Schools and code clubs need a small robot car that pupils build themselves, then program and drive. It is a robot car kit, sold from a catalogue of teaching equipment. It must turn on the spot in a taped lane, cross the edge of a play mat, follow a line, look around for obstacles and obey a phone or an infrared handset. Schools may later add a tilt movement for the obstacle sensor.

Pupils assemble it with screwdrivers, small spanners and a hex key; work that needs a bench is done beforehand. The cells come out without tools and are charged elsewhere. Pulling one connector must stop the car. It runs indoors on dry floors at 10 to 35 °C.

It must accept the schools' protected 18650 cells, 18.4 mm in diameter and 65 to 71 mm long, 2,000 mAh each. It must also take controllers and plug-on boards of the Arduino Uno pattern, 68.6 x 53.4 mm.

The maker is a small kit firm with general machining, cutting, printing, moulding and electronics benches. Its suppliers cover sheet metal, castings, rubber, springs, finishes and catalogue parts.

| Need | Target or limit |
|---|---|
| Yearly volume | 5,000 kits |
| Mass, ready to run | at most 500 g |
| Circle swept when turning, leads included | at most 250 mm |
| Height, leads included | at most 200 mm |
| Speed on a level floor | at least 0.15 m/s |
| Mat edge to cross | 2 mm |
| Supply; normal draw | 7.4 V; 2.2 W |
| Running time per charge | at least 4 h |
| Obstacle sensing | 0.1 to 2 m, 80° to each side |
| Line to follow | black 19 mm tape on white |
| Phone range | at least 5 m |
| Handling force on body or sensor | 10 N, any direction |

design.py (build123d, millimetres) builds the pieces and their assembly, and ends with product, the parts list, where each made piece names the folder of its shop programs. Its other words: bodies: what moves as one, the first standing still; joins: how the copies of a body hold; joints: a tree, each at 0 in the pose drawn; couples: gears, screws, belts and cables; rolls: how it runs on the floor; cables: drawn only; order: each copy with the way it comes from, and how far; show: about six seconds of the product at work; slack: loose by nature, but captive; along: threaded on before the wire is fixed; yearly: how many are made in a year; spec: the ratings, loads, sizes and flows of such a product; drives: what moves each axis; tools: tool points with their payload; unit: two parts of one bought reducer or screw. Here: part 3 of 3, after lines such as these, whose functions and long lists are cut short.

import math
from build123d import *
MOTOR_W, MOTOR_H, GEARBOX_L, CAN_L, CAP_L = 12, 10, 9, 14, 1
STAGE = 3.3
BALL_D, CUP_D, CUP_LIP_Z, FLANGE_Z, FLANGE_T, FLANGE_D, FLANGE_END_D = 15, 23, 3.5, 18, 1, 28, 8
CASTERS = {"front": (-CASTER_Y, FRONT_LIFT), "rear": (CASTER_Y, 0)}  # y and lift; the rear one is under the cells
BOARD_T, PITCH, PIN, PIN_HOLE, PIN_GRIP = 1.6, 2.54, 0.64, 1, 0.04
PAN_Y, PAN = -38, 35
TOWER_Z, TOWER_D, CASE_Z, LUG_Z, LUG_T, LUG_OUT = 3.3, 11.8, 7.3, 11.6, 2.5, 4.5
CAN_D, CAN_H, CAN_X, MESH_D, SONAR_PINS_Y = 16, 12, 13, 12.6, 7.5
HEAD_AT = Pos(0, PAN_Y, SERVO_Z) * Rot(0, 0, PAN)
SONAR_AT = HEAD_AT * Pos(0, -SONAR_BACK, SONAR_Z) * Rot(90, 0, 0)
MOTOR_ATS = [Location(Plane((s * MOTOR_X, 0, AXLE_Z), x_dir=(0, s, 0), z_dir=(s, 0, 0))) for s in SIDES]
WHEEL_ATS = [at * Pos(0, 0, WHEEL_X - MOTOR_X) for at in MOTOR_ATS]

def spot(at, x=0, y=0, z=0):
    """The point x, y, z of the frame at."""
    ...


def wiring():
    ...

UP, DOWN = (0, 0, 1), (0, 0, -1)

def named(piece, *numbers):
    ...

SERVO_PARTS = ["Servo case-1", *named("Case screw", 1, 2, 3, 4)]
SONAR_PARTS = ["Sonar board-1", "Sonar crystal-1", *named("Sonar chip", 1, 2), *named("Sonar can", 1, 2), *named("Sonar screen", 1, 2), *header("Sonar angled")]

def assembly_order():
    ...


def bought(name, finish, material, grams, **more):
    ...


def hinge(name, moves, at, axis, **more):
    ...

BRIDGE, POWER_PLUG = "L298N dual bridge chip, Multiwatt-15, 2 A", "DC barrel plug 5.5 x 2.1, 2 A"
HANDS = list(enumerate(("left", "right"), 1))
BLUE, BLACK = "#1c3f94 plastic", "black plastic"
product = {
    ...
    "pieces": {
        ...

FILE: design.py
        **{f"Clamps {n}-pole": bought(f"screw terminal KF301, {n} poles, 5 mm, 10 A", "nickel", "brass C260", 0.6 * n) for n in (2, 3)},
        "Jumper": bought("jumper link 2.54 mm", "#4fd1a0 plastic", "PBT-GF30", 0.12),
        "USB socket": bought("USB type B socket", "nickel", "brass C260", 2.4),
        "USB insert": bought("USB type B socket", "white plastic", "PBT-GF30", 0.9),
        "Power jack": bought("DC socket DC-005, 5.5 x 2.1", BLACK, "PBT-GF30", 1.4),
        "Plug barrel": bought(POWER_PLUG, "nickel", "brass C260", 1.5),
        "Plug grip": bought(POWER_PLUG, "#2b2b2d plastic", "PVC", 2),
        "Spacer": bought("nylon spacer 6 x 3.2 x 3", "white plastic", "PA6", 0.07),
        "Caster spacer": bought("brass spacer 6 x 3.2 x 7", "nickel", "brass C360", 1.2),
        **{f"Screw {size}": {"bought": f"ISO7045 {size}", "finish": "nickel"} for size in ("M3x6", "M3x8", "M3x10", "M3x16", "M2x10")},
        "Nut M3": {"bought": "ISO4032 M3", "finish": "nickel"},
        **{f"Lock nut {size}": {"bought": f"ISO10511 {size}", "finish": "nickel"} for size in ("M2", "M3")},
        "Button screw": {"bought": "ISO7380 M3x16", "finish": "nickel"},
        "Holder screw": {"bought": "TAPPING 2.9x9.5", "finish": "nickel"},
        "Washer": {"bought": "ISO7089 M3", "finish": "nickel"},
        "Horn screw": {"bought": "TAPPING 2x5", "finish": "nickel"},
        "Spline screw": {"bought": "TAPPING 2x6", "finish": "nickel"},
        "Cradle screw": {"bought": "TAPPING 2.2x13", "finish": "nickel"},
    },
    "bodies": {
        "frame": [],
        **{f"{hand} wheel": [f"Hub-{n}", f"Tyre-{n}", f"Output shaft-{n}"] for n, hand in HANDS},
        **{f"{hand} rotor": [f"Motor rotor-{n}"] for n, hand in HANDS},
        "front ball": ["Caster ball-1"],
        "rear ball": ["Caster ball-2"],
        "head": [*SERVO_PARTS, "Right cradle-1", "Left cradle-1", *named("Cradle screw", 1, 2), *SONAR_PARTS, "Left tie-1", "Right tie-1", "Plug 4-way-1", "Plug barbs-1"],
    },
    "joins": [
        *([f"{a}-{n}", f"{b}-{n}", "press"] for a, b in (("Hub", "Output shaft"), ("Tyre", "Hub")) for n in (1, 2)),
        *([f"{rivet}-{n}", "Cell holder-1", "stake"] for rivet in ("Contact rivet", "Spring rivet") for n in (1, 2)),
        *([f"Spring rivet-{n}", f"Contact spring-{n}", "stake"] for n in (1, 2)),
        *([cell, "Cell holder-1", "snap"] for cell in named("Cell", 1, 2)),
        *([part, "Driver board-1", "solder"] for part in ("Bridge frame-1", "Signal pins-1", "Option pins-1", "Select pins-1", "Clamps 3-pole-1", *named("Clamps 2-pole", 1, 2))),
        *([part, "Controller board-1", "solder"] for part in ("Socket 10-way-1", *named("Socket 8-way", 1, 2), "Socket 6-way-1", "USB socket-1", "Power jack-1")),
        *([part, "Shield board-1", "solder"] for part in ("Stack 10 pins-1", *named("Stack 8 pins", 1, 2), "Stack 6 pins-1", "Digital pins-1", "Analogue pins-1", "Sonar pins-1", "Servo select pins-1", "Socket 4-way-1", "Clamps 2-pole-3")),
        *([f"Angled pins-{n}", board, "solder"] for n, board in enumerate([*named("Floor sensor", 1, 2, 3), "Receiver board-1"], 1)),
        *([f"Stack {n} pins-{k}", f"Socket {n}-way-{k}", "press"] for n, k in ((10, 1), (8, 1), (8, 2), (6, 1))),
        *([f"Jumper-{n}", row, "press"] for n, row in enumerate(["Option pins-1"] * 6 + ["Select pins-1", "Servo select pins-1"], 1)),
        *([f"Plug 3-way-{n}", row, "press"] for n, row in enumerate(named("Angled pins", 1, 2, 3, 4) + ["Digital pins-1"] * 3 + ["Analogue pins-1"] * 2, 1)),
        ["Plug 4-way-1", "Sonar angled pins-1", "press"], ["Plug 4-way-2", "Sonar pins-1", "press"], ["Plug 6-way-1", "Digital pins-1", "press"], ["Plug 6-way-2", "Signal pins-1", "press"],
        ["Plug 2-way-1", "Analogue pins-1", "press"], ["Radio-1", "Socket 4-way-1", "press"], ["Plug barrel-1", "Power jack-1", "press"],
        *([f"{hand} tie-1", piece, "tie"] for hand in ("Left", "Right") for piece in ("Sonar board-1", f"{hand} cradle-1")),
    ],
    "joints": [
        *(hinge(f"{hand} wheel", f"{hand} wheel", spot(WHEEL_ATS[n - 1]), (1, 0, 0)) for n, hand in HANDS),
        *(hinge(f"{hand} rotor", f"{hand} rotor", spot(MOTOR_ATS[n - 1], z=-GEARBOX_L), (1, 0, 0)) for n, hand in HANDS),
        hinge("pan", "head", spot(HEAD_AT, z=TOWER_Z), UP, range=[-90 - PAN, 90 - PAN]),
        *({"name": f"{end} caster", "type": "ball", "on": "frame", "moves": f"{end} ball", "at": (0, y, lift + BALL_D / 2), "axis": UP, "slack": True} for end, (y, lift) in CASTERS.items()),
    ],
    "couples": [{"follows": f"{hand} rotor", "drive": f"{hand} wheel", "ratio": round(STAGE**4), "between": [f"Motor rotor-{n}", f"Output shaft-{n}"], "unit": True} for n, hand in HANDS],
    # The bridge leaves 5.6 V of the 7.4 for the motors: 0.2 m/s. Speeding up at 1 m/s2 takes 0.007 N m a wheel.
    # The centre of mass lies 8 behind the axle, so the tyres carry five sixths of the weight and the rear ball the rest.
    "drives": [
        *({"joint": f"{hand} wheel", "by": [f"Motor can-{n}", f"Motor rotor-{n}"], "rated": 0.025, "peak": 0.1, "speed": 600} for n, hand in HANDS),
        {"joint": "pan", "by": ["Servo output-1", "Servo case-1"], "rated": 0.05, "peak": 0.15, "speed": 600},
    ],
    "rolls": {"along": (0, -1, 0), "wheels": [[f"{hand} wheel", f"Tyre-{n}"] for n, hand in HANDS]},
    "tools": [{"on": "Sonar board-1", "at": spot(SONAR_AT, z=BOARD_T + CAN_H), "payload_kg": 0}],
    # Rails
    #   7.4 V from two 18650 cells in series, each with its protection board, 1.5 A at most: holder leads to the barrel plug, and a second pair from the plug to the driver's middle terminal.
    #   At the driver it passes a 1.1 A resettable fuse and a transistor switch, which blocks reversed cells; the controller has a series diode.
    #   A 10 kilohm resistor from the switch's input to ground opens it when its 5 V lead is unplugged.
    #   The shield's analogue pins get their 5 V through a resettable fuse that holds 0.25 A and trips at 0.5 A, since the red plug shorts it if put back the wrong way round.
    #   5 V from the controller's regulator, 0.35 A while the head scans and 0.7 A while the servo starts, through the shield's V and G rows to servo, sensors and radio.
    #   5 V from the driver's own regulator, 50 mA, behind the switch, for the bridge's logic.
    # Loads and inputs
    #   Left and right motor, 0.36 A stalled: outputs 3-4 and 1-2 of the L298N (2 A each), a red and a black lead up through each wheel window.
    #   Bridge inputs and enables: D5 to D10, six-wire ribbon down behind the holder and up through the deck's slot. Servo, 0.55 A stalled, with its own potentiometer: D11, three wires, its 5 V through a resettable fuse on the shield that holds 0.25 A and trips at 0.5 A.
    #   Beside the ribbon a red and a black wire bring the shield's 5 V and ground to the driver's middle terminal: they close its switch and are the signals' return.
    #   Ultrasonic module: A4 and A5, four wires. Floor sensors: A0, D12 and A1, three wires each. Infrared receiver: D2. Radio: D0 and D1.
    #   The kit has no hand switch, brake or wheel encoder. The red two-way plug on the shield is its stop: with it pulled, the driver's switch opens, USB lead or not. With the barrel plug pulled too, the cells feed nothing.
    #   The cells come out at the right side and are charged outside the car.
    "cables": wiring(),
    "order": assembly_order(),
    "show": [
        {"move": {"pan": -PAN}, "seconds": 0.5},
        {"move": {"roll": 200}, "seconds": 1.5},
        {"move": {"pan": 80 - PAN}, "seconds": 0.7},
        {"move": {"pan": -80 - PAN}, "seconds": 1.2},
        {"move": {"pan": -PAN}, "seconds": 0.7},
        {"move": {"roll": 0, "pan": 0}, "seconds": 1.5},
    ],
    "spec": {"grams": 450, "volts": 7.4, "watts": 2.2},
}
